Subject: Small robot arm for our moulding cells

We hire out work cells that stand beside small injection moulding machines. We need a six-axis robot arm of our own for them. It takes mouldings out of the machine and sets them down in a fixture or on a belt. We would take 150 a year.

The arm needs a reach of 355 mm to the wrist centre and a payload of 3 kg, gripper included, with its centre of mass 40 mm in front of the tool face. It should place to within ±0.05 mm, turn at least 300° about the vertical, and swing through a half turn at full load and reach in 0.8 s. When the power is cut it must hold its pose.

Our cabinet has six servo drives at 200 V, for 900 W of motors in all, and also gives 24 V and 5 V. The air is dusty and carries oil mist, so we ask for IP54. The bench has four M8 threads on a 100 mm square. On the bench top there is room for 150 mm by 250 mm, sockets included. Our grippers have a foot 38 mm across with an 11 mm spigot, and take up to ten M3 screws on a 25 mm circle. One fitter lifts the arm into place, so it may weigh 18 kg at most.

Our units lead a hard life. They move from hirer to hirer, get knocked, and are mended on site. The wiring that flexes most must be replaceable there in half an hour. After a joint has been apart, a fitter must be able to find its zero again with hand tools.

This is a mid-priced machine. We will pay for parts that last and can be replaced singly, but not for show.

The designer's answer:

**What 3 kg asks of each joint**

I number the axes from the bench: J1 turns the arm, J2 is the shoulder, J3 the elbow, J4 rolls the forearm, J5 bends the wrist and J6 turns the tool. The tool face stands 61 mm in front of the wrist centre, so at full stretch the payload's centre is 355 + 61 + 40 = 456 mm from J2.

The payload asks 29.4 N × 0.456 m = 13.4 N m of J2. I estimate the upper arm, elbow, forearm and wrist at 2.3, 1.9, 2.2 and 1.2 kg, centred 0.07, 0.155, 0.29 and 0.365 m out, which adds 15 N m. J2 therefore holds about 28 N m. J3 holds about 16 N m (29.4 × 0.321, plus 6.4 for the links). J5, and J4 with the wrist bent square, see 29.4 × 0.101 = 3.0 N m, or 3.1 with the wrist itself.

J1 lifts no weight, but it has the half turn to make. At 370°/s that takes 0.49 s, which leaves 0.31 s for the ramp, or 21 rad/s². Payload and links come to about 1.1 kg m², so J1's reducer carries 23 N m. The motor also has to speed up its own rotor, which counts for 1.3 kg m² more, and so gives 50 N m of its 1.27 × 81 = 103.

The ±0.05 mm decides the reducers. A planetary gearbox with 3 arcminutes of play would let the tool face wander 0.00087 × 416 = 0.36 mm. I choose strain wave units with crossed roller output bearings, which also carry the links: size 25 on J1, 20 on J2, 17 on J3 and J4, and 14 on J5 and J6. Their rated torques are 63, 34, 24, 16, 3.7 and 3.7 N m, so J2 and J5 have the least to spare, about a sixth each.

The 900 W splits into 400, 200, 100, 100, 50 and 50 W. With their ratios the motors give more than the reducers may carry. On J2, for example, 0.64 N m × 121.5 = 78 N m stands against 34.

**Getting cables past the joints**

J1 turns 350°, so cables wrapped round it would chafe. They have to rise through its middle. An ordinary 400 W motor has a solid shaft, and beside the axis it would need a belt and more bench. I put a frameless 76 mm motor inside the base barrel, on a shaft with a 25 mm bore. A plastic sleeve with a 20 mm bore takes six cables through it. A box behind the barrel holds the sockets.

J2 and J4 are hollow too, so their motors lie beside them and drive by belt. J2's 60 mm motor lies across the turret under the shoulder. J4's lies in the elbow. A brake would make that motor 33 mm longer, so J4's brake sits on the driven shaft.

J3 is not hollow. I could make it so and thread the wrist's cables through, but then the wiring that flexes most would be the hardest to replace. Two hoses carry it outside from turret to elbow instead. They end in swivels, so they bend while the loose cores inside twist. Hoods, hoses and cores unplug as one spare.

**Why the upper arm is an L**

The shoulder and elbow axes are 135 mm apart. The turret's shoulder has a radius of 46 mm and the elbow's ear one of 42.5, which leaves 46.5 mm between them. J3's motor under its cover is 47 mm wide at its narrowest. It cannot stand on the straight line, so the arm bends round it.

An arm on both sides of the turret would be stiffer, but it would have to straddle 145 mm of turret and belt cover. I keep one side and leave the floor of the legs 23 mm thick, because J1's torque twists them. I estimate 0.007 mm/N sideways at the tool, still to be tested.

**Where the forearm's length goes**

J6's motor rides in the wrist and drives its reducer directly, since a drive from the forearm would have to cross J5. The motor's tail sweeps a radius of 65 mm about J5. Behind it come a lid, J5's motor across the forearm, and J4's reducer. With 220 mm from J3 to the wrist centre, the tail passes the lid by about 1.7 mm. With the 15 mm offset between J3 and J4, the reach is 135 + √(220² + 15²) = 355.5 mm.

J5's reducer sits in one cheek of the fork. A hollow pin and a 6805 bearing support the other side, and J6's leads pass through the pin. They form a coil that J5 winds and unwinds.

**Making 150 a year**

Die casting and moulding tools would not pay at this number. The base, turret, elbow and forearm are hollow and bulky, so they are sand cast in A356, heat treated to T6 and milled. That asks for 1° of draft and about 2 mm of stock on machined faces. A cutter reaches all of the upper arm and wrist, so those are milled from 6061-T6.

Carriers, motor housing and pin are turned from 6061-T6, and the input shafts from 42CrMo4, hardened under their seals and ground. The shaped covers are printed in PA12, and the flat ones are laser-cut from 5052 sheet. A knocked cover is then one small spare.

For IP54, the large printed covers close on 1.5 mm foam, which a foot round each screw lets down to 1 mm. The others have 1 mm NBR gaskets. Lip seals keep grease away from motors, brakes and belts.

The reducers' rigid cams must run within 0.02 mm of centre, so the few fits that centre them have closer bands than the rest.

**Building and mending it**

The J1 motor is built on the bench and lowered into the base. Its reducer, the turret and the J2 drive follow. The upper arm goes on with J3's shaft already in it, then the elbow with its J4 drive, the forearm, the wrist, and last the hoses and most of the covers.

A cam is oval and enters its reducer only from the toothed end. On J1 and J2 it therefore goes in after the reducer, and is screwed to a hub already on the shaft.

Each of J1 to J5 has a pair of zero marks for one 4 mm gauge, with a 2.5 mm tip for J3. A cell on the rear panel keeps the encoders' turn counts, and is changed from outside.

**Against the brief**

- Reach: met, 355.5 mm.
- Payload: met on torque. J2 holds 28 of 34 N m, J3 16 of 24, J4 3.1 of 16 and J5 3.1 of 3.7. A 3 kg load much further out than 40 mm would overload J5.
- Placing to ±0.05 mm: to be tested.
- Turn about the vertical: met, 350°.
- Half turn in 0.8 s: J1 has the torque and speed; the cycle is to be tested.
- Holding without power: missed. Every axis has a brake, but those of J2, J3 and J5 act through a belt, so a broken belt lets that joint go. These three brakes must move to the driven shafts, as on J4, which widens those joints. How far has to be worked out: J4's brake is 12 mm long, but beyond the input pulleys of J3 and J5 only 3 mm and 1 mm are free, and beyond J2's the leads to J3 make their turn. The controller must also close all six brakes when a motor of J2 to J5 suddenly loses its load. The model doesn't show that function yet, and with the brakes as drawn it would catch a broken belt only on J4. Sag as the brakes close is to be tested, also with a belt cut under power.
- Supply: met for the motors, 900 W at 200 V. Whether the cabinet can give the brakes 1.6 A at 24 V and the encoders 0.6 A at 5 V is to be asked.
- IP54: to be tested, but not with the foam as drawn. It is EPDM, which oil swells, and must become closed-cell NBR.
- Bench: met, 120 mm by about 205 mm, with M8 bolts on the 100 mm square.
- Gripper: met for a spigot up to 6 mm long, with an 11 mm bore and ten M3 threads on the 25 mm circle; the spigot's real length I have still to learn. The reducer's screw heads stand 1 mm proud of the tool face, so a foot may be 43 mm across at most.
- Mass: met. I rate the arm at 14.6 kg; with the base and turret, my estimates add up to 15.6 kg, so the first one goes on the scales.
- Wiring in half an hour: to be tested. The turret's plugs lie mostly beside the hood's window, so the belt cover may have to come off too.
- Finding zero: met for J1 to J5, missed for J6, which has only scribed lines, set by eye. It needs a gauge that slides on two close-fitting pins in the tool face's threads until it lies flat on the top of the J6 motor plate; plain screw holes would let it turn by 0.9° (0.2 mm at a radius of 12.5 mm). How the pins are centred has to be worked out, because the play of ordinary M3 threads can shift each by 0.1 mm, which still turns the gauge by up to 0.45°.
- Parts that last: not shown. The lives of reducers, belts and twisting cables have to be worked out from the cells' daily cycles, which the brief doesn't give.
- Price: not costed.

Three more weak spots come from my own choices. The hose loops stand about 240 mm to the side of the arm's middle and can snag; on units that get knocked they need a guard, which isn't drawn yet. There are no mechanical end stops; the controller alone limits travel, and keeps the elbow off the turret when J2 is below −95°, and the forearm off the upper arm when J3 is below −50°. J1, J2 and J3 need fixed stops that halt them at full speed and load, even if J1 gives up some of its 350°, of which it must keep 300°. Plain blocks won't do: behind its reducer J1's rotor counts for about 1.3 kg m², and to halt that from 370°/s within the reducer's peak of 137 N m takes at least 11° of give. Such buffers, and the room for them on all three joints, have still to be worked out. Unless they halt J2 by −95° and J3 by −50°, these links can still meet between the stops; whether the cells can spare that travel is a question for the buyer. Changing the J2 belt means unplugging J3's leads and drawing back their tube.

**What can still let the arm fall or overrun**

The model that follows still has those three brakes on their motors, and no stops. I won't release it for building until both are changed, the foam is NBR, and J6's gauge and the hoses' guard are drawn too.

design.py (build123d, millimetres) builds the pieces and their assembly, and ends with product, the parts list, where each made piece names the folder of its shop programs. Its other words: bodies: what moves as one, the first standing still; joins: how the copies of a body hold; joints: a tree, each at 0 in the pose drawn; couples: gears, screws, belts and cables; cables: drawn only; order: each copy with the way it comes from, and how far; show: about six seconds of the product at work; stands: false if it is held, hung or bolted down; mounted: what a wall, door or bench holds; part_of: the larger machine; yearly: how many are made in a year; spec: the ratings, loads, sizes and flows of such a product; drives: what moves each axis; tools: tool points with their payload; tolerances: datums, sizes and fits that matter, by piece. Part 1 of 5:

FILE: design.py
"""Umini: a six-axis bench robot of 355.5 mm reach and 3 kg payload.

Each link has a frame whose x and y lie in the arm's plane and whose z points to the blue side plate ("near"; -z is "far").
Round pieces have their axis on z. Castings are modelled as poured, and then machined.
"""
import math
from collections import namedtuple
from functools import cache

from build123d import *


# ---------------------------------------------------------------- sizes

# Skeleton
SHOULDER_HEIGHT = 260
UPPER_ARM = 135
ELBOW_OFFSET = 15
FOREARM = 220
LEAN = 38  # upper arm, back from upright
RISE = 25.5  # forearm, up from level

# Shop sizes
STOCK = 2  # on cast faces that are machined
DRAFT = 1  # on the barrel, its rib and all other cast walls
LEAD_IN = 0.4
SLIP = 0.04  # off a pilot's diameter
PILOT = 0.01  # off one that centres a wave generator; the plays between a cam and its spline add up to 0.02 off centre at most
IN_LINE = 0.02  # the zone in which such a pilot's axis lies
RUNNING = 0.5  # off a sintered journal, whose face may stand 0.25 proud
TIGHT, LIGHT = 0.01, 0.006  # interference of a bearing seat, and of a miniature bearing's shaft
PRESSED = 0.2  # oversize of a rubber-covered seal or a bush
BONDED = 0.03  # play of a seat that takes retaining compound
GASKET = 1
SEATED = 0.85  # a gasket under its cover
FOAM, FOAM_SEATED = 1.5, 1  # self-adhesive seals under the large sintered covers
FOOT_D = {2.5: 4.6, 3: 5.2}  # on a foam seal a cover stands on a foot round each screw, which sets the squeeze
WALL = 2.2  # covers
O_CORD, O_DEPTH, O_WIDTH = 1.5, 1.15, 2
FLAT, SET_SCREW = 0.5, 4  # depth of a set screw's flat, and the screw's length
FLOAT = 0.5  # end play of a shaft's second bearing
ZERO_SLOT, MARK_DEEP = 4, 8  # one 4 mm gauge enters both zero marks of an axis
PITCH = {2.5: 0.45, 3: 0.5, 4: 0.7, 5: 0.8, 16: 1.5}
CLEAR = {2.5: 2.9, 3: 3.4, 4: 4.5, 5: 5.5, 8: 9}

# Strain wave reducers: outside, output, ring height, height, gear diameter, tooth width, screw circles and screws
Hat = namedtuple("Hat", "d out ring high gear teeth ring_pcd ring_m out_pcd out_m out_n")
HAT25 = Hat(110, 85, 20, 28, 63.5, 9, 102, 4, 77, 5, 16)
HAT20 = Hat(92, 70, 18, 27, 51, 8, 84, 3, 62, 3, 16)
HAT17 = Hat(80, 60, 15, 25, 43, 7, 74, 3, 54, 3, 16)
RING_SCREWS = 12
CUP_D, CUP_CASE, CUP_HIGH, CUP_PCD, CUP_PILOT, CUP_SPIGOT = 55, 21, 23, 49, 43, 1.5  # flat size 14 unit
FLANGE_D, FLANGE_BORE, FLANGE_PCD = 31, 11, 25  # its output, which is the tool flange; a tool's foot of up to 43 clears the screw heads
CUP_SEAM, SCRIBED = 7, 0.4  # where its two rings meet; width and depth of that seam and of the zero lines

# Servo motors: frame, flange corners, flange, pilot, screw circle and screws, shaft, and the lengths of stator, brake and encoder
Servo = namedtuple("Servo", "frame corner flange pilot pcd m screws shaft reach stator brake encoder")
SERVO_200 = Servo(60, 80, 7, 50, 70, 5, 4, 14, 30, 48, 29, 20)
SERVO_100 = Servo(40, 53, 5, 30, 46, 4, 2, 8, 20, 50, 33, 18)
SERVO_100_PLAIN = SERVO_100._replace(brake=0)
SERVO_50 = SERVO_100._replace(stator=36, reach=22)
SHAFT_SHOULDER = 3  # from the flange face
Key = namedtuple("Key", "wide high hub")
KEYS = {8: Key(3, 1.2, 19), 14: Key(5, 2, 27)}  # DIN 6885, by shaft: width, height above the shaft, and the hub's diameter
PLUG_HIGH, PLUG_WIDE, PLUG_LONG, PLUG_SIDE = 6, 10, 12, 5.5
MOTOR_PLATE, SLOT_TRAVEL = 5, 2

# Timing pulleys: teeth, pitch, bore, width, the nose that stops on a shoulder or a bearing, and a hub on the other side
Pulley = namedtuple("Pulley", "teeth pitch bore wide nose keyed hub", defaults=(False, 0))
J2_DRIVER, J2_DRIVEN = Pulley(28, 3, 14, 12, 6.5, True), Pulley(42, 3, 25, 12, 2.5)
J3_DRIVER, J3_DRIVEN = Pulley(33, 2, 8, 12, 6, True), Pulley(40, 2, 12, 12, 4)
J4_DRIVER, J4_DRIVEN = Pulley(20, 3, 8, 9, 2.5, True, 5), Pulley(40, 3, 20, 9, 0.5)
J5_DRIVER, J5_DRIVEN = Pulley(30, 2, 8, 9, 11, True), Pulley(30, 2, 6, 9, 0)
BELT_BACK = 0.9

# Ball bearings and shaft seals: bore, outside, width
B6806, B6805, B6804, B6704, B6801, B688, B685, B684 = (30, 42, 7), (25, 37, 7), (20, 32, 7), (20, 27, 4), (12, 21, 5), (8, 16, 5), (5, 11, 5), (4, 9, 4)
SEAL_J1, SEAL_J2, SEAL_J3, SEAL_J4, SEAL_J5 = (30, 42, 5), (25, 40, 5), (15, 23, 3), (24, 32, 4), (8, 15, 3)  # toward motor, brake and belt
SEAL_J6 = SEAL_J3
SEAL_J1_OUT, SEAL_J2_OUT, SEAL_J4_OUT = (28, 37, 4), (22, 30, 4), (20, 26, 4)  # toward the cable way

# Cables, their grips and ties
HARNESS_D, LEAD_D, WRIST_LEAD_D, BUSH_D, BUSH_LONG = 5.5, 4, 3, 7, 5
LEAD_NOTCH, TIE_FOOT, TOOTHED = 10, 2, 0.4
J1_SLEEVE_BORE, J2_SLEEVE_BORE, J4_SLEEVE_BORE, SWIVEL_BORE = 20, 12, 11, 9
HOSE_D, HOSE_BORE, CORES_D = 7, 5.4, 5  # the two hoses from turret to elbow
# Slit rubber bushes: outside, bore and length. One squeezes the bundle at each end of a run that twists, and keeps that twist off the plugs
GRIPS = {"J1 grip": (J1_SLEEVE_BORE, 14, 7), "J2 grip": (J2_SLEEVE_BORE, 7.8, BUSH_LONG), "J4 grip": (J4_SLEEVE_BORE, 7, BUSH_LONG), "Core grip": (SWIVEL_BORE, CORES_D - 0.2, BUSH_LONG)}
Plug = namedtuple("Plug", "at size")  # a mated pair in a connector block
BLOCK_LUG = 2

# The hoses end in swivels, two on a hood; one hood stands on the turret and one on the elbow
SWIVEL_M, SWIVEL_AF, SWIVEL_THREAD, SWIVEL_HIGH, SWIVEL_NUT = 16, 19, 8, 28, 3  # M16 x 1.5
HOOD_HIGH, HOOD_ROOM, HOOD_WINDOW, HOOD_FLANGE, HOOD_SEAT = 17, 22.6, 18, (34, 57), SEATED + 3
HOOD_WAYS, HOOD_SCREWS = [(0, 13), (0, -13)], [(x * 13, y * 24.5) for x in (-1, 1) for y in (-1, 1)]  # power and encoders
INSERT, INSERT_BOSS = (4, 4), (8, 8)  # M3 heat-set insert and its boss: diameter and length

# Base: heights above the bench
FOOT, FOOT_TOP, FOOT_PAD, PAD_HIGH, BOLT_SQUARE, BOLT_SEAT = 120, 15, 16, 1, 100, 13.5
BOLT_FACE_D, WASHER = 17, 1.6
BARREL_D, BARREL_TOP, BARREL_ROOM, BARREL_CEILING, BARREL_BORE = 119.4, 95, 105, 79, 92
RIB_WIDE, RIB_FRONT, RIB_BACK, RIB_TOP, ZERO_SLOT_END = 21, -67, -57.5, 110, 100.5
J1_NOTCH = (0, 49)  # lets the J1 motor's lead down the bore
BOX_WIDE, BOX_FACE, BOX_TOP, BOX_ROOM = 76, 118, 90, 62  # connector box
BOX_WINDOW, BOX_WINDOW_Z = (56, 64), 47
FLOOR_SEAT, SHEET = 5.5, 2
FLOOR_SCREWS = [(x * 40, y * 40) for x in (-1, 1) for y in (-1, 1)] + [(x * 24, BOX_FACE - 5) for x in (-1, 1)]
PANEL, PANEL_SCREWS = (70, 78), [(x * 31.5, BOX_WINDOW_Z + z * 35) for x in (-1, 1) for z in (-1, 1)]
Connector = namedtuple("Connector", "at thread nut pins")
POWER, ENCODERS = Connector((14, 64), 20, 24, (16, 8, 2)), Connector((-15, 64), 16, 19, (11, 5, 1))
EARTH_LUGS, EARTH_FACE = [(23.5, 36), (-23.5, 52)], BOX_FACE - 22  # bare, inside the box: for the earth pin and for the earth cores
BASE_PLUGS = {"J1 motor": Plug((0, 64), (7, 7)), "J1 brake": Plug((-1.5, 53.5), (4, 7)), "J2": Plug((19, 53.5), (10, 7)), "J3": Plug((8, 53.5), (10, 7)), "wrist": Plug((13, 63), (13, 10))}
BASE_PLUGS_Y, BLOCK_FACE, BLOCK_SCREWS = (67, 92), 83, [(2, 74), (18, 74)]  # their block hangs on two lugs under the box's ceiling
CLAMP_AT, CLAMP_SCREWS = 25, [(-13, 0), (13, 0)]
BOARD, BOARD_Z, BOARD_HOLES, BOARD_GAP = (52, 33), 33, [(x * 22, y * 12.5) for x in (-1, 1) for y in (-1, 1)], 10
BOARD_THICK, BOARD_CORNER = 1.6, 2
CELL_END, CELL_D, CELL_LONG, CELL_WINDOW = 19.5, 14.5, 50.5, (8, 28, 6)  # outside on the panel

# J1: heights above the bench
J1_RING_D, J1_RING_TOP, J1_MOUNT = 114, 103, 99
J1_OUT = J1_MOUNT + HAT25.high
J1_CAP_D, J1_CAP_TOP, J1_CAP_PILOT, J1_OUT_PILOT = 87, 132, 44, 68
J1_CUP_D, J1_CUP_END, J1_SHIELD_END, J1_SHIELD_PCD = 90, 58, 53, 83
STATOR_D, STATOR_BORE, STACK_FROM, STACK_TO, END_TURNS, ROTOR_SEAT = 76, 45, 68, 86, 5, 34
J1_CUP_CEILING, J1_LOWER_BEARING, J1_UPPER_BEARING, J1_SEAL = 92, 54.5, 93.5, 101
J1_BRAKE_D, J1_BRAKE_END, J1_BRAKE_PCD, J1_ENCODER_END, J1_LEAD = 70, 38, 63, 29, 65.5
J1_O_RING, J1_GRIP_AT = 88, 123

# Turret: from the J2 axis
TURRET_REAR, SHOULDER_R = -33.5, 46
TURRET_HALF, SHOULDER_BORE = 26, 76
BULGE_CENTRE = (-128, -68)
BULGE_R = math.hypot(*BULGE_CENTRE) + SHOULDER_R - 1
TURRET_FOOT_D, TURRET_SOLE, TURRET_FOOT_TOP, TURRET_NOSE = 90, J1_CAP_TOP - SHOULDER_HEIGHT, -120, 57
TURRET_TAB, TURRET_TAB_TOP, TURRET_TAB_HALF = 62, -107, 9
HEEL_R, HEEL_SEAT = 8.5, 13  # the blend of the rear wall into the foot, and the width of the screw's seat in it
J1_MARK = (59.5, 0)  # end of the slot in the tab
WINDOW_REAR, WINDOW_TOP, TURRET_WAY = -28.5, -45.5, 32
FOOT_SCREW_ANGLES = (67.5, 90, 112.5, 180, 247.5, 270, 292.5)
MOTOR_COVER_FACE, MOTOR_COVER_EDGE, MOTOR_COVER_SEAT = 57.5, -110.5, 31
MOTOR_COVER_SCREWS = [(-28.5, -44.5), (-28, -114), (51.5, -50), (51, -105.5)]
BELT_COVER_FACE, BELT_COVER_SCREWS = -86, [(-29, 29), (29, 29), (-38, -17), (57, -75)]
ZERO_BLOCK_R, ZERO_BLOCK, ZERO_BLOCK_SUNK, ZERO_BLOCK_PLAY = 51, (9, 11, 35), 4, 0.15
J2_MOUNT, J2_O_RING, J2_FAR_BEARING, J2_NEAR_BEARING = 34, 74, -50, 29.5
J2_MOTOR, J2_MOTOR_FACE = (3, -77.6), -43
J2_PLATE_THICK, J2_PLATE_SCREWS = 8, [(-25, -113), (46, -113), (-21, -38.5), (26, -38.5)]
JUNCTION_PLUGS = {"J3 encoder": Plug((41.5, -52), (9, 7)), "J3": Plug((42, -60), (10, 7)), "wrist encoders": Plug((43.5, -69.5), (13, 10)), "wrist": Plug((43.5, -80.5), (13, 10))}
JUNCTION_Z, JUNCTION_SCREWS = (-60, -35), [(32, -62), (32, -72)]
TURRET_HOOD = (30, -89.5)  # far from J2, so that the hoses' loop swings with the arm and leaves little of its turn to the cores

# Upper arm: from the J2 axis, as it stands
ARM_INNER, ARM_TOP, ARM_WALL, POCKET_R = 59, 98, 4, 5.5
ARM_FLOOR, ARM_DECK, ARM_WEB = 69, 75, 82  # the floor's top in the lobes, under the J3 motor plate, and in the legs
J2_WELL_D, J3_WELL_D = 72, 63
ARM_SEAT = J2_MOUNT + HAT20.high
LOWER_LOBE_R, UPPER_LOBE_R, KNEE_R, CROOK_R, WAIST_R = 40.5, 41.5, 46, 8, 14
LOWER_LEG, UPPER_LEG = (173, 36.5, 25.5), (91.5, 37, 27.5)  # direction, and the outer and inner edge from the lobe's centre
PLATE_SCREWS = [(-77.5, 148), (-115, 77), (-59.5, 70.5), (-113, 20.5), (-26, 26), (36, 4.5), (-33, -27.5), (-67.5, -23.5)]
FORK_ANGLE, FORK_R, FORK_ROOT, FORK_WIDE = 7, 51, 44, 11.5
ZERO_BLOCK_ANGLE = FORK_ANGLE - LEAN
J3_MOUNT = ARM_SEAT - HAT17.high
J3_MOTOR, J3_MOTOR_TURN = (-84.5, 9), 38
J3_PLATE_SCREWS, J3_COVER_LUGS = [(-103.5, 43), (-67.5, 44), (-56.5, -10)], [(-12, 28), (34, 0), (27, -21.5)]
J3_COVER_END = -30

# Elbow: from the J3 axis, x along the forearm
ELBOW_SEAM, ELBOW_FRONT, ELBOW_TOP, ELBOW_BOTTOM, ELBOW_CHIN = -6, 47, 57, -50, 11
ELBOW_HALF, ELBOW_EDGE_R, ELBOW_ROOM_HALF, ELBOW_WALL = 35, 14, 28, 5.3
EAR_R, EAR_FACE, EAR_UNDER = 42.5, 38, 31
J3_MARK_R, J3_MARK_ANGLE, J3_MARK_D = 44, -45, 2.5
COLLAR_D, COLLAR_END = 86, 64
USER_BOSSES, USER_BOSS_TOP = (4, 26), 60.5
ELBOW_COVER_END, ELBOW_COVER_SEAT = -52, -13
ELBOW_COVER_SCREWS = [(y, z * 17) for y in (52.5, -47) for z in (-1, 1)]
ELBOW_HOOD, HOOD_PAD = (17, 13), -38
Plugs = namedtuple("Plugs", "at long poles")
POWER_PLUGS, ENCODER_PLUGS, BRAKE_PLUGS = Plugs((13, 27), 19, 12), Plugs((13, 7), 16, 10), Plugs((13, 38.5), 4, 2)  # two rows at 3 mm pitch
ELBOW_PLUGS = {"Power plug pair": POWER_PLUGS, "Encoder plug pair": ENCODER_PLUGS, "Brake plug pair": BRAKE_PLUGS}
PLUGS_WIDE, PLUGS_Z, HOLDER_DECK = 7, (-19, 6), (-14, -12)
HOLDER_SCREWS, HOLDER_SEAT, GRIP_AT, GRIP_REAR = [(17, -27.5), (39, -27.5)], -12, (27, 18.5), -19
J4_MARK_R, J4_NOTCH_R = 44, 25  # the zero grooves, and the notch that lets the brake's lead through the bore
J4_MOUNT = 53
J4_OUT = J4_MOUNT + HAT17.high
J4_CARRIER_D, J4_CARRIER_END, J4_CARRIER_PCD, J4_BORE, HAT17_O_RING = 64, 48, 57.5, 51, 64
J4_BRAKE_D, J4_BRAKE_END, J4_BRAKE_PCD = 48, 36, 42.5
J4_MOTOR_Y, J4_MOTOR_FACE = -21.2, 21
J4_PLATE_SCREWS = [(J4_MOTOR_Y + y, z * 23.3) for y in (-8, 8) for z in (-1, 1)]

# Forearm: on the J4 axis, x from the J3 axis
FORE_BOSS, FORE_BOSS_D, FORE_HALF, FORE_CORNER_R, FORE_TAPER, NOSE_R = 75, 64, 39, 10, 190, 37
FORE_SIDE, FORK_GAP, SLOT_START, COVER_FACE, COVER_EDGE_R, COVER_SEAT = 48, 37.5, 151, 68, 9, 54
CHEEK_FROM, CHEEK_R = 156, 8  # the far cheek is milled from here on, because the wrist passes close by it
BAY_REAR, BAY_FRONT, BAY_HALF, BAY_STOCK, BAY_CORNER_R = 88, 146, 34.5, 1.5, 6.2
J4_PAD_FACE, J4_PAD_HALF, J4_PAD_SIDE = 92.5, 14.5, 20  # the pad on the bay's rear wall that holds the J4 shaft's seal
FORE_TAB_TOP = 46
COVER_SCREWS = [(82.5, 25.5), (82.5, -25.5), (183.5, 35.5), (183.5, -35.5), (FOREARM + 33.7, 0)]
LID_X, LID, LID_SEAT, LID_SHEET, LID_WINDOW = 113, (47, 46), 38.5, 1.5, (32, 32)  # widths
LID_SCREWS = [(LID_X + x * 20, z * 19.5) for x in (-1, 1) for z in (-1, 1)]
CLIP_SCREW = (146.5, 0)  # blanks the thread for a user's hose clip
THROAT_D, THROAT_FACE, THROAT_HALF = 60, 150, 33.5  # the J4 screws are driven through it
THROAT_SCREWS = [(y * 31, z * 27) for y in (-1, 1) for z in (-1, 1)]
J5_MOTOR_X, J5_MOTOR_FACE = 124, 42
J5_PLATE_SCREWS = [(x, side * y) for x, y in ((85, 13), (147, 29.5)) for side in (1, -1)]
J5_CAP_D, J5_CAP_TOP, J5_CAP_FLAT, J5_CAP_PCD, CUP_O_RING = 67, 53, 28.3, 61, 37
IDLER, IDLER_FROM = (156, 15.5), 58
PIN_PILOT, PIN_FLANGE, PIN_PCD = 38, 54, 46
J5_MARK, J5_MARK_FLOOR = (FOREARM, -40), 25  # the slot in the far cheek
TIE_AT, TIE_SCREW, COIL_LEVELS, COIL_R, J5_SLEEVE_END = (160, 25), 8, (-58, -61), (26, 20), -64.5  # the J6 leads under the far cover

# Wrist: from the wrist centre
WRIST_REAR, WRIST_FRONT, WRIST_HALF, WRIST_NEAR, WRIST_FAR = -24, 28, 27.5, 23.5, -36
WRIST_ROOM, WRIST_CAP_END = (21, -28, 20.5), -62.5
J5_OUT = FORE_SIDE - CUP_HIGH
J6_MOUNT, J6_CUP_TURN = 38, -15
WRIST_SCREWS = [(y * 23.7, z) for y in (-1, 1) for z in (19.7, -31)]
WRIST_DOWELS, DOWEL_SLIP_HOLE = [(24.3, -14), (-24.3, -14)], 3.03  # they are tight in the wrist, and slide into the J6 motor plate


# ---------------------------------------------------------------- frames


def polar(r, degrees, centre=(0, 0)):
    return (centre[0] + r * math.cos(math.radians(degrees)), centre[1] + r * math.sin(math.radians(degrees)))


def circle_of(pcd, count, start=0, centre=(0, 0)):
    return [polar(pcd / 2, start + 360 * k / count, centre) for k in range(count)]


def moved(points, by):
    return [(x + by[0], y + by[1]) for x, y in points]


def turned_by(point, degrees, centre=(0, 0)):
    return polar(point[1], degrees + 90, polar(point[0], degrees, centre))


J3_AT = polar(UPPER_ARM, 90 + LEAN)
WRIST_AT = (FOREARM, 0)
FLIP, ALONG_X = Rot(180, 0, 0), Rot(0, 90, 0)

BENCH = Location()
SHOULDER = Pos(0, 0, SHOULDER_HEIGHT) * Rot(90, 0, 0)
AXIS3 = SHOULDER * Pos(*J3_AT)
ELBOW = AXIS3 * Rot(0, 0, RISE)
FORE = ELBOW * Pos(0, ELBOW_OFFSET)
AXIS4 = FORE * ALONG_X
WRIST = FORE * Pos(*WRIST_AT)
AXIS6 = WRIST * ALONG_X

# ---------------------------------------------------------------- features

WAYS = {"+X": (1, 0, 0), "-X": (-1, 0, 0), "+Y": (0, 1, 0), "-Y": (0, -1, 0), "+Z": (0, 0, 1), "-Z": (0, 0, -1)}
LOW, HIGH = (Align.CENTER, Align.CENTER, Align.MIN), (Align.CENTER, Align.CENTER, Align.MAX)


def spot(way, level, point):
    """A point of the face that looks that way: (y, z) on an X face, (x, z) on a Y face, (x, y) on a Z face."""
    u, v = point
    return {"X": (level, u, v), "Y": (u, level, v), "Z": (u, v, level)}[way[1]]


def spots(way, level, points):
    return [Location(Plane(spot(way, level, p), z_dir=WAYS[way])) for p in points]


# A row of holes in the face that looks "way": drill, full depth, thread and its depth, countersink, counterbore (d, depth)
Holes = namedtuple("Holes", "way level points d depth through m thread sink counter reamed")


def drilled(d, way, level, points, depth, through=True, sink=0, counter=None, reamed=False):
    return Holes(way, level, points, d, depth, through, 0, 0, sink, counter, reamed)


def tapped(m, way, level, points, thread, through=False):
    return Holes(way, level, points, round(m - PITCH[m], 2), thread + (0 if through else 2 * PITCH[m]), through, m, thread, 0, None, False)


def drill(*rows):
    """Cuts rows of holes in the part that is being built. Threads are plain; a blind hole ends in the drill's point."""
    for row in rows:
        r = row.d / 2
        mouth = [(r, 0)]
        if row.m:
            mouth = [(row.m / 2, 0), (row.m / 2, -row.thread)] + ([] if row.through else [(r, -row.thread)])
        elif row.sink:
            mouth = [(row.sink / 2, 0), (r, r - row.sink / 2)]
        elif row.counter:
            mouth = [(row.counter[0] / 2, 0), (row.counter[0] / 2, -row.counter[1]), (r, -row.counter[1])]
        end = [] if row.m and row.through else [(r, -row.depth)]
        tip = 0 if row.through else r / math.tan(math.radians(70))
        tool = revolved([(0, 0), *mouth, *end, (0, -row.depth - tip)])
        with Locations(*spots(row.way, row.level, row.points)):
            add(tool, mode=Mode.SUBTRACT)


def threads(*rows):
    """Tapped holes as a bought unit lists them."""
    return [{"male": False, "d": row.m, "pitch": PITCH[row.m], "from": list(at.position), "to": list((at * Pos(0, 0, -row.thread)).position)}
            for row in rows for at in spots(row.way, row.level, row.points)]


def revolved(points):
    with BuildPart() as part:
        with BuildSketch(Plane.XZ):
            with BuildLine():
                Polyline(*points, close=True)
            make_face()
        revolve(axis=Axis.Z)
    return part.part


def rod(d, way, start, end, points=((0, 0),), mode=Mode.ADD):
    """Cylinders between two levels of an axis."""
    with Locations(*spots("+" + way[-1], min(start, end), points)):
        Cylinder(d / 2, abs(end - start), align=LOW, mode=mode)


def bore(d, way, start, end, points=((0, 0),)):
    rod(d, way, start, end, points, Mode.SUBTRACT)


def seat(d, way, mouth, floor, point=(0, 0)):
    """A bore with a lead-in at its mouth."""
    depth = abs(mouth - floor)
    tool = revolved([(0, 0), (d / 2 + LEAD_IN, 0), (d / 2, -LEAD_IN), (d / 2, -depth), (0, -depth)])
    with Locations(*spots(way, mouth, [point])):
        add(tool, mode=Mode.SUBTRACT)


def o_groove(ring, way, level, point=(0, 0)):
    """Face groove for an O-ring of that bore."""
    r = (ring + O_CORD) / 2
    tool = revolved([(r - O_WIDTH / 2, 0), (r + O_WIDTH / 2, 0), (r + O_WIDTH / 2, -O_DEPTH), (r - O_WIDTH / 2, -O_DEPTH)])
    with Locations(*spots(way, level, [point])):
        add(tool, mode=Mode.SUBTRACT)


def block(xs, ys, zs, mode=Mode.ADD):
    with Locations((min(xs), min(ys), min(zs))):
        Box(abs(xs[1] - xs[0]), abs(ys[1] - ys[0]), abs(zs[1] - zs[0]), align=Align.MIN, mode=mode)


def laid(sketch, way, level):
    """A sketch on a face of an axis, in that face's coordinates."""
    return {"X": Plane.YZ.offset(level), "Y": Plane.XZ.offset(-level), "Z": Plane.XY.offset(level)}[way[-1]].from_local_coords(sketch)


def prism(sketch, way, start, end, mode=Mode.ADD, taper=0):
    """Extrudes a sketch between two levels of an axis; with taper it narrows toward the end."""
    along = Vector(WAYS["+" + way[-1]]) * math.copysign(1, end - start)
    for face in laid(sketch, way, start).faces():
        extrude(face if face.normal_at().dot(along) > 0 else -face, amount=abs(end - start), taper=taper, mode=mode)


def drafted(sketch, way, half):
    """A sketch on the parting, drawn to both sides with draft."""
    with BuildPart() as part:
        prism(sketch, way, 0, half, taper=DRAFT)
        prism(sketch, way, 0, -half, taper=DRAFT)
    return part.part


def panel(us, vs, radius=0):
    with BuildSketch() as sketch:
        with Locations((sum(us) / 2, sum(vs) / 2)):
            size = abs(us[1] - us[0]), abs(vs[1] - vs[0])
            RectangleRounded(*size, radius) if radius else Rectangle(*size)
    return sketch.sketch


def disc(d):
    with BuildSketch() as sketch:
        Circle(d / 2)
    return sketch.sketch


def outline(*corners):
    """A polygon through (u, v) or (u, v, corner radius)."""
    with BuildSketch() as sketch:
        with BuildLine():
            Polyline(*[c[:2] for c in corners], close=True)
        make_face()
        for corner in corners:
            if len(corner) > 2:
                fillet(sketch.vertices().sort_by_distance((*corner[:2], 0))[0], corner[2])
    return sketch.sketch


def corners_of(sketch):
    """The vertices at which a sketch's outline has a kink."""
    found = []
    for wire in sketch.wires():
        for vertex in wire.vertices():
            at = Vector(vertex)
            ways = [e.tangent_at(t) * (1 - 2 * t) for e in wire.edges() for t in (0, 1) if (e.position_at(t) - at).length < 1e-4]
            if len(ways) == 2 and ways[0].dot(ways[1]) > -0.9998:
                found.append(vertex)
    return found


def inset(sketch, by):
    with BuildSketch() as smaller:
        add(sketch)
        if by:
            offset(amount=-by)
    return smaller.sketch


def belt_line(wheels):
    """The outline of a band round wheels (x, y, r), taken anticlockwise; a negative r presses on it from outside."""
    runs = []
    for (x0, y0, r0), (x1, y1, r1) in zip(wheels, wheels[1:] + wheels[:1]):
        normal = math.degrees(math.atan2(y1 - y0, x1 - x0) - math.acos((r0 - r1) / math.hypot(x1 - x0, y1 - y0)))
        runs.append((polar(r0, normal, (x0, y0)), polar(r1, normal, (x1, y1)), polar(1, normal + 90)))
    with BuildSketch() as sketch:
        with BuildLine():
            for (start, end, heading), (following, _, _) in zip(runs, runs[1:] + runs[:1]):
                Line(start, end)
                TangentArc(end, following, tangent=heading)
        make_face()
    return sketch.sketch


# A round piece: where it starts on z, then (diameter, up to z) outside and inside
Round = namedtuple("Round", "start outer inner", defaults=((),))


def steps_of(start, steps):
    points = []
    for d, end in steps:
        points += [(d / 2, start), (d / 2, end)]
        start = end
    return points


def half_section(piece):
    """The (r, z) corners of a round piece, up the outside and down the inside, with a lead-in on every outer corner."""
    end = piece.outer[-1][1]
    points = steps_of(piece.start, piece.outer) + (steps_of(piece.start, piece.inner or [(0, end)]))[::-1]
    out = []
    for k, here in enumerate(points):
        a, b = Vector(*here) - Vector(*points[k - 1]), Vector(*points[(k + 1) % len(points)]) - Vector(*here)
        size = min(LEAD_IN, round(min(a.length, b.length) / 3, 1))
        if here[0] and size and a.cross(b).Z > 0:
            out += [tuple(Vector(*here) - a.normalized() * size)[:2], tuple(Vector(*here) + b.normalized() * size)[:2]]
        else:
            out.append(here)
    return out


def turn(piece, mode=Mode.ADD):
    add(revolved(half_section(piece)), mode=mode)


def make_round(piece, *rows):
    with BuildPart() as part:
        turn(piece)
        drill(*rows)
    return part.part


def make_flat(sketch, thickness, *rows):
    """A plate on z = 0."""
    with BuildPart() as part:
        prism(sketch, "Z", 0, thickness)
        drill(*rows)
    return part.part


def pierced(sketch, d, points):
    with BuildSketch() as holed:
        add(sketch)
        with Locations(*points):
            Circle(d / 2, mode=Mode.SUBTRACT)
    return holed.sketch


def rim_of(cover, way, level, rank=0):
    """The face on which a cover stands, or its next largest, as a sketch: its gasket's outline."""
    plane = {"X": Plane.YZ.offset(level), "Z": Plane.XY.offset(level)}[way]
    face = sorted((f for f in cover.faces().filter_by(plane) if abs(plane.to_local_coords(f.center()).Z) < 1e-4), key=lambda f: -f.area)[rank]
    flat = plane.to_local_coords(face)
    return Sketch([flat if flat.normal_at().Z > 0 else -flat])


def scallop(point, outward, r):
    """A screw's recess, open toward the edge of a cover."""
    with BuildSketch() as sketch:
        with Locations(polar(10, outward, point)):
            SlotCenterToCenter(20, 2 * r, rotation=outward)
    return sketch.sketch


def zero_slot(point, outward):
    return scallop(point, outward, ZERO_SLOT / 2)


def dome(sketch, start, end, radius):
    """A cover's body: a sketch drawn along z, with the far edge rounded."""
    with BuildPart() as part:
        prism(sketch, "Z", start, end)
        fillet(part.faces().sort_by(Axis.Z)[-1 if end > start else 0].edges(), radius)
    return part.part


def recessed(body, screws, way, seat_level, top, r):
    """A cover's body less the recesses of its screws: (point, direction in which it opens)."""
    with BuildPart() as part:
        add(body)
        for point, outward in screws:
            prism(scallop(point, outward, r), way, seat_level, top, Mode.SUBTRACT)
    return part.part


# ---------------------------------------------------------------- standard parts


def socket(af, top, depth):
    with BuildSketch(Plane.XY.offset(top)) as hexagon:
        RegularPolygon(af / 2, 6, major_radius=False)
    extrude(hexagon.sketch, amount=-depth, mode=Mode.SUBTRACT)


def shank(m, length):
    return [(0, -length), (0.38 * m, -length), (m / 2, 0.12 * m - length)]


@cache
def make_screw(name):
    """ISO 4762 cap, ISO 7380 button, ISO 10642 countersunk and ISO 4026 set screws."""
    kind, size = name.split()
    m, length = map(float, size.lstrip("M").split("x"))
    with BuildPart() as screw:
        if kind == "ISO4762":
            head, key = {2.5: (4.5, 2), 3: (5.5, 2.5), 4: (7, 3), 5: (8.5, 4), 8: (13, 6)}[m]
            add(revolved([*shank(m, length), (m / 2, 0), (head / 2, 0), (head / 2, 0.9 * m), (head / 2 - 0.1 * m, m), (0, m)]))
            socket(key, m, 0.55 * m)
        elif kind == "ISO7380":
            head, high, key = {3: (5.7, 1.65, 2), 4: (7.6, 2.2, 2.5)}[m]
            with BuildSketch(Plane.XZ):
                with BuildLine():
                    Polyline((0.4 * m, high), (0, high), *shank(m, length), (m / 2, 0), (head / 2, 0), (head / 2, 0.15 * high))
                    RadiusArc((head / 2, 0.15 * high), (0.4 * m, high), -m)
                make_face()
            revolve(axis=Axis.Z)
            socket(key, high, 0.37 * m)
        elif kind == "ISO10642":
            add(revolved([*shank(m, length), (m / 2, -0.62 * m), (1.12 * m, 0), (0, 0)]))
            socket(2, 0, 1.3)
        else:
            add(revolved([*shank(m, length), (m / 2, 0), (0, 0)]))
            socket(m / 2, 0, 0.5 * m)
    return screw.part


def make_nut(af, high, m):
    with BuildPart() as nut:
        with BuildSketch():
            RegularPolygon(af / 2, 6, major_radius=False)
            Circle(m / 2, mode=Mode.SUBTRACT)
        extrude(amount=high)
    return nut.part


def inner_ring_d(size):
    return size[0] + 0.32 * (size[1] - size[0])


def abutment(size):
    """The bore of a shoulder that touches only the outer ring."""
    return round(size[1] - 0.28 * (size[1] - size[0]))


def collar(size):
    """The diameter of a shoulder that touches only the inner ring."""
    return math.floor(2 * inner_ring_d(size)) / 2


@cache
def make_inner_ring(size):
    return make_round(Round(0, [(inner_ring_d(size), size[2])], [(size[0], size[2])]))


@cache
def make_outer_ring(size):
    d, outside, wide = size
    land = outside - 0.32 * (outside - d)
    return make_round(Round(0, [(outside, wide)], [(land, 0.3), (inner_ring_d(size) + 0.2, wide - 0.3), (land, wide)]))


@cache
def make_seal(size):
    d, outside, wide = size
    r, rim = d / 2, outside / 2 + PRESSED / 2
    return revolved([(rim, 0.3), (rim, wide - 0.3), (rim - 0.3, wide), (r + 0.5, wide), (r, 1.5), (r + 0.6, 0.8), (r + 1.2, wide - 1), (rim - 1, wide - 1), (rim - 1, 0), (rim - 0.3, 0)])


@cache
def make_o_ring(d):
    with BuildPart() as ring:
        Torus((d + O_CORD) / 2, O_CORD / 2)
    return ring.part


def make_swivel_body():
    """The fixed part of a hose swivel; the wall's outer face is z = 0."""
    with BuildPart() as body:
        add(make_nut(SWIVEL_AF, 4, SWIVEL_M - 1))
        turn(Round(-SWIVEL_THREAD, [(SWIVEL_M, 10), (SWIVEL_M + 1.5, 14)], [(SWIVEL_BORE, BUSH_LONG - SWIVEL_THREAD), (HOSE_D, 14)]))
    return body.part


def make_swivel_cap():
    """Holds the hose, and turns on the body behind its collar."""
    neck, collar_r, r = SWIVEL_M / 2 + 0.05, SWIVEL_M / 2 + 0.8, SWIVEL_AF / 2 + 1
    return revolved([(neck, 4.5), (r, 4.5), (r, 20), (6, SWIVEL_HIGH), (HOSE_D / 2, SWIVEL_HIGH), (HOSE_D / 2, 14.05), (collar_r, 14.05), (collar_r, 9.95), (neck, 9.95)])


def hub_bore(shaft, keyed):
    """A keyed hub slides on; the others are bonded."""
    return shaft + (0.02 if keyed else TIGHT + BONDED)


def keyway(shaft, start, end):
    key = KEYS[shaft]
    block((0, shaft / 2 + key.high + 0.2), (-key.wide / 2 - 0.01, key.wide / 2 + 0.01), (start, end), Mode.SUBTRACT)


def set_screw_hole(outside, shaft, z, keyed):
    """A hub's radial thread, toward +x, down to the key or the flat."""
    depth = (outside - shaft) / 2 + (-KEYS[shaft].high if keyed else 0.6)
    return tapped(3, "+X", outside / 2, [(0, z)], depth, through=True)


# ---------------------------------------------------------------- reducers (bought; the mounting face is z = 0, the teeth are not drawn)


def ring_holes(hat, start):
    return circle_of(hat.ring_pcd, RING_SCREWS, start)


def output_threads(hat):
    return tapped(hat.out_m, "+Z", hat.high, circle_of(hat.out_pcd, hat.out_n), 9)


def raceway(hat, gap):
    """The crossed rollers' ridge, upward."""
    r, middle = hat.out / 2 + gap, (hat.ring + 3) / 2
    return [(r, middle - 3), (r + 3, middle), (r, middle + 3)]


@cache
def make_bearing_ring(hat):
    """Outer ring of the output bearing."""
    r, inside = (hat.d - SLIP) / 2, hat.out / 2 + 0.1
    with BuildPart() as ring:
        add(revolved([(inside, 3), *raceway(hat, 0.1), (inside, hat.ring), (r - 0.5, hat.ring), (r, hat.ring - 0.5), (r, 3)]))
        bore(CLEAR[hat.ring_m], "Z", 0, hat.ring, ring_holes(hat, 0))
    return ring.part


@cache
def make_flexspline(hat):
    """The silk hat: flange, diaphragm and thin tube."""
    r, tube, top = (hat.d - PILOT) / 2, hat.gear / 2, hat.high - 3
    with BuildPart() as spline:
        add(revolved([(hat.out / 2, 0), (r - LEAD_IN, 0), (r, LEAD_IN), (r, 3), (hat.out / 2, 3), (hat.out / 2, 2.6), (tube, 2.6), (tube, top), (tube - 0.6, top), (tube - 0.6, 2), (hat.out / 2, 2)]))
        bore(CLEAR[hat.ring_m], "Z", 0, 3, ring_holes(hat, 0))
    return spline.part


@cache
def make_circular_spline(hat):
    """Circular spline with the inner ring of the output bearing."""
    r, teeth, top = (hat.out - PILOT) / 2, hat.gear / 2 + 0.1, hat.high
    pilot = J1_OUT_PILOT / 2 if hat is HAT25 else teeth + 2
    with BuildPart() as spline:
        add(revolved([(r, 3.3), *raceway(hat, -PILOT / 2), (r, top - LEAD_IN), (r - LEAD_IN, top), (pilot, top), (pilot, top - 2.5), (teeth, top - 2.5), (teeth, top - 3 - hat.teeth), (teeth + 2, top - 4 - hat.teeth), (teeth + 2, 3.3)]))
        drill(output_threads(hat))
    return spline.part


# Wave generators: outside, from z, to z, the shaft and the bore's excess over it, the hub's diameter and end, the keyed nose that reaches
# a motor's shoulder, the screws (size, circle) of a cam that has no hub of its own but is screwed to one, and the rim on which a bearing stops
Wave = namedtuple("Wave", "d start end bore over hub hub_end nose screws rim", defaults=(0, None, 0))
CAM_SCREW_LONG = 10


def hat_wave(hat, shaft, over, hub, outward=False, screws=None):
    start, end = hat.high - 3 - hat.teeth, hat.high - 3
    return Wave(hat.gear - 1.3, start, end, shaft, over, hub, end + 7 if outward else start - 6, screws=screws)


# A cam is oval, and enters only the flexspline's open, toothed end; it is drawn round
J1_WAVE = hat_wave(HAT25, SEAL_J1_OUT[0], TIGHT + PILOT, 44, screws=(3, 37.5))
J2_WAVE = hat_wave(HAT20, SEAL_J2_OUT[0], TIGHT + PILOT, 35, screws=(2.5, 29))
J3_WAVE, J4_WAVE = hat_wave(HAT17, B6801[0], 0, 22), hat_wave(HAT17, B6804[0], TIGHT + PILOT, 29, outward=True)._replace(rim=collar(B6704))
CUP_WAVE = Wave(34.3, 2.5, 6.5, B688[0], LIGHT - TIGHT, 17, 11)
J6_WAVE = CUP_WAVE._replace(over=PILOT, hub=KEYS[SERVO_50.shaft].hub, nose=J6_MOUNT + CUP_WAVE.start - WRIST_FRONT - SHAFT_SHOULDER)


def wave_screw_z(wave):
    """In a hub that points out of its reducer the set screw stands near the end, where a key reaches it."""
    return wave.hub_end - 2.25 if wave.hub_end > wave.end else (wave.hub_end + wave.start) / 2


def wave_thread(wave):
    return set_screw_hole(wave.hub, wave.bore, wave_screw_z(wave), wave.nose)


def cam_holes(wave):
    m, pcd = wave.screws
    return drilled(CLEAR[m], "+Z", wave.end, circle_of(pcd, 4, 45), wave.end - wave.start, counter=({2.5: 4.8, 3: 5.8}[m], m + 0.3))


@cache
def make_wave_generator(wave):
    """The cam with its thin ball bearing, and the hub if it has one."""
    if wave.screws:
        start, steps = wave.start, [(wave.d, wave.end)]
    elif wave.hub_end > wave.end:
        start, steps = wave.start - wave.nose, [(SEAL_J6[0], wave.start)] * bool(wave.nose) + [(wave.d, wave.end), (wave.hub, wave.hub_end)]
    else:
        start, steps = wave.hub_end, [(wave.hub, wave.start), (wave.d, wave.end)]
    if wave.rim:
        steps.append((wave.rim, wave.hub_end + FLOAT))
    end = steps[-1][1]
    with BuildPart() as cam:
        turn(Round(start, steps, [(wave.bore + wave.over, end)]))
        if wave.nose:
            keyway(wave.bore, start, end)
        for z in (wave.start, wave.end - 0.6):
            add(revolved([(wave.d / 2 - 4, z), (wave.d / 2 - 1, z), (wave.d / 2 - 1, z + 0.6), (wave.d / 2 - 4, z + 0.6)]), mode=Mode.SUBTRACT)
        drill(cam_holes(wave) if wave.screws else wave_thread(wave))
    return cam.part


def cam_hub(wave):
    """Only drives the cam, which the shaft itself centres."""
    return Round(wave.hub_end, [(wave.hub, wave.start)], [(hub_bore(wave.bore, False), wave.start)])


def cam_hub_holes(wave):
    return [tapped(wave.screws[0], "+Z", wave.start, cam_holes(wave).points, wave.start - wave.hub_end, through=True), wave_thread(wave)]


def make_j1_cam_hub():
    return make_round(cam_hub(J1_WAVE), *cam_hub_holes(J1_WAVE))


def make_j2_cam_hub():
    return make_round(cam_hub(J2_WAVE), *cam_hub_holes(J2_WAVE))


CUP_SCREWS = circle_of(CUP_PCD, 6, 90)
FLANGE_THREADS = tapped(3, "+Z", CUP_HIGH, circle_of(FLANGE_PCD, 10, 90), 6.5)


def zero_line(r, angle, level):
    # The lines on housing and flange meet at J6's zero
    with Locations(Pos(*polar(r, angle), level) * Rot(0, 0, angle)):
        Box(8, SCRIBED, SCRIBED, align=HIGH, mode=Mode.SUBTRACT)


@cache
def make_cup_housing():
    """Circular spline and outer bearing ring of the flat unit, with its seal."""
    inside = [(CUP_PILOT, CUP_SPIGOT), (35.8, 7), (38, 13.5), (40.2, 19), (FLANGE_D + 0.2, CUP_CASE - 0.6), (42, CUP_CASE)]
    outside = [(CUP_D - SLIP, CUP_SEAM), (CUP_D - 2 * SCRIBED, CUP_SEAM + SCRIBED), (CUP_D - SLIP, CUP_CASE)]
    with BuildPart() as housing:
        turn(Round(0, outside, inside))
        drill(drilled(CLEAR[3], "+Z", CUP_CASE, CUP_SCREWS, CUP_CASE))
        zero_line(CUP_D / 2 - 3, -J6_CUP_TURN, CUP_CASE)
    return housing.part


@cache
def make_cup_output():
    """Flexspline cup with the output flange."""
    with BuildPart() as output:
        turn(Round(2, [(35.6, 13.6), (40, 18.9), (FLANGE_D, CUP_HIGH)], [(34.4, 12.5), (FLANGE_BORE + BONDED, CUP_HIGH)]))
        drill(FLANGE_THREADS)
        zero_line(FLANGE_D / 2 - 2, 0, CUP_HIGH)
    return output.part


# ---------------------------------------------------------------- servo motors (bought; the flange face is z = 0, the plugs are on +x)


def motor_screws(servo, centre=(0, 0), turn_by=0):
    return circle_of(servo.pcd, servo.screws, 45 + turn_by, centre)


def motor_section(servo):
    with BuildSketch() as section:
        Rectangle(servo.frame, servo.frame)
        Circle(servo.pcd / 2 - 0.5, mode=Mode.INTERSECT)
        with Locations(*circle_of(servo.pcd, 4, 45)):
            Circle(servo.m * 0.85 + 0.6, mode=Mode.SUBTRACT)
    return section.sketch


def motor_length(servo):
    return servo.stator + servo.brake + servo.encoder


def plug_mouths(servo):
    """Where the power and the encoder cable leave, toward the shaft."""
    x = servo.frame / 2 + PLUG_HIGH / 2
    return (x, -PLUG_SIDE, PLUG_LONG - servo.stator), (x, PLUG_SIDE, PLUG_LONG + 3 - motor_length(servo))


def plug(servo, mouth):
    x, y, z = mouth
    block((servo.frame / 2 - 4, x + PLUG_HIGH / 2), (y - PLUG_WIDE / 2, y + PLUG_WIDE / 2), (z - PLUG_LONG, z))


def rotor_d(servo):
    return servo.frame * 0.45


@cache
def make_motor_case(servo):
    with BuildPart() as case:
        with BuildSketch():
            Rectangle(servo.frame, servo.frame)
            Circle(servo.corner / 2, mode=Mode.INTERSECT)
        extrude(amount=-servo.flange)
        prism(motor_section(servo), "Z", -servo.flange, -servo.stator)
        turn(Round(0, [(servo.pilot - PILOT, 2.5)]))
        plug(servo, plug_mouths(servo)[0])
        bore(CLEAR[servo.m], "Z", -servo.flange, 0, motor_screws(servo))
        bore(servo.shaft + 0.1, "Z", -servo.stator, -10)
        bore(servo.shaft + 2.1, "Z", -10, 2.5)
        bore(rotor_d(servo) + 1, "Z", 5 - servo.stator, -10)
    return case.part


@cache
def make_motor_brake(servo):
    end = -servo.stator - servo.brake
    with BuildPart() as brake:
        prism(motor_section(servo), "Z", -servo.stator, end)
        bore(servo.shaft + 0.1, "Z", end, -servo.stator)
        bore(servo.frame * 0.7 + 1, "Z", end + 7.8, end + 11.2)
    return brake.part


@cache
def make_motor_encoder(servo):
    start, end = -servo.stator - servo.brake, -motor_length(servo)
    with BuildPart() as encoder:
        rod(servo.frame * 0.93, "Z", start, end)
        fillet(encoder.edges().sort_by(Axis.Z)[0], 2)
        plug(servo, plug_mouths(servo)[1])
        bore(servo.frame * 0.6 + 1, "Z", start - 7, start)
    return encoder.part


@cache
def make_motor_rotor(servo):
    """Shaft with its key, magnets, brake disc and code disc."""
    end, key = -servo.stator - servo.brake, KEYS[servo.shaft]
    disc = [(servo.shaft, end + 8), (servo.frame * 0.7, end + 11)] if servo.brake else []
    with BuildPart() as rotor:
        turn(Round(end - 6, [(servo.frame * 0.6, end - 4), *disc, (servo.shaft, 5.2 - servo.stator), (rotor_d(servo), -10.2), (servo.shaft + 2, SHAFT_SHOULDER), (servo.shaft, servo.reach)]))
        prism(panel((-key.wide / 2, key.wide / 2), (SHAFT_SHOULDER + 0.5, servo.reach - 0.5), 1), "X", 0, servo.shaft / 2 + key.high)
    return rotor.part


# ---------------------------------------------------------------- belts, brakes and the J1 motor's active parts (bought)


def tip_r(pulley):
    return pulley.teeth * pulley.pitch / math.pi / 2 - 0.127 * pulley.pitch


def pulley_screw_z(pulley):
    """A motor pulley's set screw is in its hub or nose, beside the belt; an input pulley's lies deep under the teeth."""
    if pulley.hub:
        return pulley.wide + pulley.hub / 2
    return -pulley.nose / 2 if pulley.keyed else pulley.wide / 2


def pulley_thread(pulley):
    outside = KEYS[pulley.bore].hub if pulley.keyed else 2 * tip_r(pulley)
    return set_screw_hole(outside, pulley.bore, pulley_screw_z(pulley), pulley.keyed)


@cache
def make_pulley(pulley):
    """Only the motor pulleys have flanges, so that a slack belt slides off the input pulley."""
    r, end, flange = tip_r(pulley), pulley.wide + pulley.hub, 1 if pulley.keyed else 0
    if pulley.keyed:
        hub = KEYS[pulley.bore].hub
        steps = [(hub, 0), (2 * r + 3.6, flange), (2 * r, pulley.wide - flange), (2 * r + 3.6, pulley.wide)] + [(hub, end)] * bool(pulley.hub)
    else:
        steps = [(collar(size), 0) for size in (B6805, B6804, B6801) if size[0] == pulley.bore] + [(2 * r, end)]
    with BuildPart() as wheel:
        turn(Round(-pulley.nose, steps, [(hub_bore(pulley.bore, pulley.keyed), end)]))
        with BuildSketch(Plane.XY.offset(flange)):
            with PolarLocations(r - 0.08 * pulley.pitch, pulley.teeth):
                Circle(0.3 * pulley.pitch)
        extrude(amount=pulley.wide - 2 * flange, mode=Mode.SUBTRACT)
        if pulley.keyed:
            keyway(pulley.bore, -pulley.nose, end)
        drill(pulley_thread(pulley))
    return wheel.part


def make_belt(wheels, pulley):
    # A timing belt's back, lying on its wheels; its teeth are left off
    with BuildPart() as belt:
        prism(belt_line([(x, y, r + BELT_BACK) for x, y, r in wheels]), "Z", 1.5, pulley.wide - 1.5)
        prism(belt_line(wheels), "Z", 0, pulley.wide, Mode.SUBTRACT)
    return belt.part


J2_BELT = [(0, 0, tip_r(J2_DRIVEN)), (*J2_MOTOR, tip_r(J2_DRIVER))]
J3_BELT = [(*J3_AT, tip_r(J3_DRIVEN)), (*J3_MOTOR, tip_r(J3_DRIVER))]
J4_BELT = [(0, 0, tip_r(J4_DRIVEN)), (0, J4_MOTOR_Y - ELBOW_OFFSET, tip_r(J4_DRIVER))]
J5_BELT = [(J5_MOTOR_X, 0, tip_r(J5_DRIVER)), (*WRIST_AT, tip_r(J5_DRIVEN)), (*IDLER, -B688[1] / 2 - BELT_BACK)]

J1_BRAKE_SCREWS, J4_BRAKE_SCREWS = circle_of(J1_BRAKE_PCD, 3, 30), circle_of(J4_BRAKE_PCD, 3, 30)


def make_brake(d, start, end, size, holes):
    """A spring-applied ring brake: magnet body, armature and end plate."""
    clear = abutment(size) + 1
    return make_round(Round(start, [(d, start + 4.5), (d - 0.6, start + 5), (d, end)], [(clear, start + 1.8), (d - 11, start + 4.2), (clear, end)]), holes)


def make_brake_disc(d, start, end, size):
    hub = collar(size)
    return make_round(Round(start, [(hub, start + 2), (d - 12, start + 4), (hub, end)], [(size[0] + TIGHT + BONDED, end)]))


def make_stator():
    """Frameless 400 W stator: lamination stack and potted end turns."""
    outer = [(STATOR_D - 6, STACK_FROM), (STATOR_D - SLIP, STACK_TO), (STATOR_D - 6, STACK_TO + END_TURNS)]
    inner = [(STATOR_BORE + 3, STACK_FROM), (STATOR_BORE, STACK_TO), (STATOR_BORE + 3, STACK_TO + END_TURNS)]
    return make_round(Round(STACK_FROM - END_TURNS, outer, inner))


def make_magnet_ring():
    return make_round(Round(STACK_FROM - 1, [(STATOR_BORE - 1, STACK_TO + 1)], [(ROTOR_SEAT + BONDED, STACK_TO + 1)]))


def make_ring_encoder():
    """Hollow absolute encoder: a can with its board, screwed on with the brake."""
    low, top = J1_ENCODER_END, J1_BRAKE_END
    with BuildPart() as encoder:
        turn(Round(low, [(56, top - 3), (J1_BRAKE_D, top)], [(B6806[0] + 0.6, low + 3), (51, top)]))
        block((-6, 6), (26, 33), (low, top - 3))
        bore(CLEAR[3], "Z", top - 3, top, J1_BRAKE_SCREWS)
    return encoder.part


def make_code_disc():
    low = J1_ENCODER_END
    return make_round(Round(low + 3.5, [(49, low + 5), (collar(B6806), J1_BRAKE_END)], [(B6806[0] + TIGHT + BONDED, J1_BRAKE_END)]))


SOCKET_BACK = 9


def make_panel_socket(kind):
    """Circular bulkhead connector with a keyed mouth; the panel's outer face is z = 0."""
    d = kind.thread
    with BuildPart() as connector:
        turn(Round(-SOCKET_BACK, [(d, 0), (d + 6, 3), (d + 3, 17)]))
        bore(d - 2, "Z", 7, 17)
        block((-1, 1), (d / 2 - 2, d / 2 - 0.5), (7, 15))
        rod(d / 20, "Z", 7, 13, [p for ring, count in zip((0.65, 0.37, 0.13), kind.pins) for p in circle_of(ring * d * (count > 1), count)])
        if kind is POWER:
            rod(d / 20, "Z", 13, 15, circle_of(0.65 * d, 1))  # the earth pin makes first
    return connector.part


def plug_pairs(plugs, way, ends):
    for pair in plugs.values():
        prism(panel(*[(middle - size / 2, middle + size / 2) for middle, size in zip(*pair)], 0.8), way, *ends)


def make_base_block():
    """A plug pair for each power cable, so that the panel with its socket and pigtails comes off by itself."""
    with BuildPart() as connectors:
        plug_pairs(BASE_PLUGS, "Y", BASE_PLUGS_Y)
        prism(panel((-5, 25), (49, BLOCK_SCREWS[0][1] + 3.2), 2), "Y", BLOCK_FACE, BLOCK_FACE + BLOCK_LUG)
        bore(CLEAR[3], "Y", *BASE_PLUGS_Y, BLOCK_SCREWS)
    return connectors.part


def make_harness_junction():
    """Plug pairs for J3's two cables, which pass through the J2 belt, and for the hoses' cores; its lug lies on the J2 motor plate."""
    with BuildPart() as junction:
        plug_pairs(JUNCTION_PLUGS, "Z", JUNCTION_Z)
        prism(outline((28, -76, 1), (36, -87, 1), (51, -87, 1), (51, -47.5, 1), (36, -47.5, 1), (28, -58, 1)), "Z", J2_PLATE_FACE - BLOCK_LUG, J2_PLATE_FACE)
        bore(CLEAR[3], "Z", *JUNCTION_Z, JUNCTION_SCREWS)
    return junction.part


def make_plug_pair(plugs):
    """Plug and socket, mated; the socket's two ears snap into the holder's deck."""
    half, (under, over) = plugs.long / 2, HOLDER_DECK
    with BuildPart() as pair:
        block((-half, half), (-PLUGS_WIDE / 2, PLUGS_WIDE / 2), PLUGS_Z)
        block((-half - 2.5, half + 2.5), (-2, 2), (over, over + 1.5))
        block((-half - 1, half + 1), (-2, 2), (under + 0.5, over))
        for side in (1, -1):
            ear = [(half, PLUGS_Z[0]), (half + 0.8, PLUGS_Z[0]), (half + 1.7, under), (half + 0.9, under), (half, PLUGS_Z[0] + 1)]
            prism(outline(*[(side * x, z) for x, z in ear]), "Y", -2, 2)
    return pair.part


LANES, TRUNK_LANE, LEAD_LEVEL, TRUNK_LEVEL = (2.1, 6.3), 3.2, 4.1, 9  # the bundle on the floor plate


def make_tie(bundle, foot, screws):
    """A cable tie on a screwed foot, round cables (x, z, radius) that run along y."""
    with BuildPart() as tie:
        prism(foot, "Z", 0, TIE_FOOT)
        block((-1.5, 1.5), (-2.5, 2.5), (0, bundle[0][1]))
        prism(belt_line([(x, z, r + 1) for x, z, r in bundle]), "Y", -2.5, 2.5)
        prism(belt_line(bundle), "Y", -3, 3, Mode.SUBTRACT)
        bore(CLEAR[3], "Z", 0, TIE_FOOT, screws)
    return tie.part


def make_harness_clamp():
    """Holds the bundle that J1 twists; the floor plate is z = 0."""
    lead, trunk = (LANES[1], LEAD_LEVEL, LEAD_D / 2), (TRUNK_LANE, TRUNK_LEVEL, HARNESS_D / 2)
    return make_tie([(-lead[0], *lead[1:]), lead, trunk, (-trunk[0], *trunk[1:])], panel((-17, 17), (-6, 6), 2), CLAMP_SCREWS)


def make_coil_tie():
    """Holds the outer end of the coil in the J6 leads; the forearm's far face is z = 0."""
    return make_tie([(0, -level - FORE_SIDE, WRIST_LEAD_D / 2) for level in COIL_LEVELS], panel((-4, TIE_SCREW + 4), (-4, 4), 2), [(TIE_SCREW, 0)])


def make_ring_seal():
    """Foam tape on the J2 reducer's ring, against which the motor cover closes."""
    with BuildPart() as tape:
        with BuildSketch(Plane.XZ.rotated((0, 0, 232))):
            add(panel((HAT20.d / 2, HAT20.d / 2 + FOAM), (TURRET_HALF, J2_MOUNT + HAT20.ring)))
        revolve(axis=Axis.Z, revolution_arc=87)
    return tape.part


def make_flange_cap():
    """Shuts the grease in behind the tool flange's bore."""
    return make_round(Round(0, [(FLANGE_BORE + PRESSED, 4)], [(FLANGE_BORE - 3, 3), (0, 4)]))


def make_lead_bush():
    return make_round(Round(0, [(BUSH_D + PRESSED, BUSH_LONG)], [(LEAD_D + 0.2, BUSH_LONG)]))


def make_grip(name):
    outside, inside, long = GRIPS[name]
    return make_round(Round(0, [(outside + PRESSED, long)], [(inside, long)]))


def make_insert():
    d, long = INSERT
    return make_round(Round(-long, [(d, 0)], [(3, 0)]))


def make_foot_bolt():
    return make_screw(f"ISO4762 M8x{BOLT_SEAT + WASHER:g}")


def make_cell():
    return make_round(Round(-CELL_LONG / 2, [(CELL_D, CELL_LONG / 2)]))


def make_earth_terminal():
    with BuildPart() as terminal:
        rod(8, "Z", 0, 0.8)
        block((-1.7, 1.7), (0, 12), (0, 0.8))
        rod(3.4, "Y", 6, 12, [(0, 2)])
        bore(4.3, "Z", 0, 1)
    return terminal.part


def make_j1_brake():
    return make_brake(J1_BRAKE_D, J1_BRAKE_END, J1_SHIELD_END, B6806, drilled(CLEAR[3], "-Z", J1_BRAKE_END, J1_BRAKE_SCREWS, J1_SHIELD_END - J1_BRAKE_END))


J4_BRAKE_SUNK = 3.2


def make_j4_brake():
    return make_brake(J4_BRAKE_D, J4_BRAKE_END, J4_CARRIER_END, B6804, drilled(CLEAR[2.5], "-Z", J4_BRAKE_END, J4_BRAKE_SCREWS, J4_CARRIER_END - J4_BRAKE_END, counter=(4.8, J4_BRAKE_SUNK)))


# ---------------------------------------------------------------- base and J1

FOOT_BOLTS = [(x * BOLT_SQUARE / 2, y * BOLT_SQUARE / 2) for x in (-1, 1) for y in (-1, 1)]
J1_RING_HOLES = ring_holes(HAT25, 15)
J1_OUT_HOLES = [polar(HAT25.out_pcd / 2, a) for a in FOOT_SCREW_ANGLES]
J1_SHIELD_HOLES = circle_of(J1_SHIELD_PCD, 4, 45)
BASE_HOLES = [
    drilled(CLEAR[8], "-Z", 0, FOOT_BOLTS, FOOT_TOP),
    drilled(6, "-Z", PAD_HIGH, [(-33, -53.5), (33, -53.5)], 9, through=False, reamed=True),  # dowels
    tapped(3, "-Z", FLOOR_SEAT, FLOOR_SCREWS, 6.5),
    tapped(HAT25.ring_m, "+Z", BARREL_TOP, J1_RING_HOLES, 12),
    tapped(3, "+Y", BOX_FACE, PANEL_SCREWS, 6.5),
    tapped(4, "+Y", EARTH_FACE, EARTH_LUGS, 8),
]
BASE_JIG_HOLES = [tapped(3, "+Y", BLOCK_FACE, BLOCK_SCREWS, 7)]


def base_plan(d, wide, rear, corner):
    """The barrel with the connector box behind it."""
    with BuildSketch() as plan:
        Circle(d / 2)
        add(panel((-wide / 2, wide / 2), (0, rear)))
        fillet(corners_of(plan), corner)
    return plan.sketch


@cache
def base_pattern():
    """The base's outside, as poured."""
    with BuildPart() as pattern:
        prism(panel((-FOOT / 2, FOOT / 2), (-FOOT / 2, FOOT / 2), 6), "Z", -STOCK, FOOT_TOP, taper=DRAFT)
        prism(base_plan(BARREL_D, BOX_WIDE, BOX_FACE + 3, 5), "Z", -STOCK, BOX_TOP, taper=DRAFT)
        add(revolved([(0, -STOCK), (BARREL_D / 2, -STOCK), (BARREL_D / 2 - (BARREL_TOP + 2 * STOCK) * math.tan(math.radians(DRAFT)), BARREL_TOP + STOCK), (0, BARREL_TOP + STOCK)]))
        prism(panel((-RIB_WIDE / 2, RIB_WIDE / 2), (RIB_FRONT, RIB_BACK + 3.5), 2.5), "Z", -STOCK, RIB_TOP, taper=DRAFT)
    return pattern.part
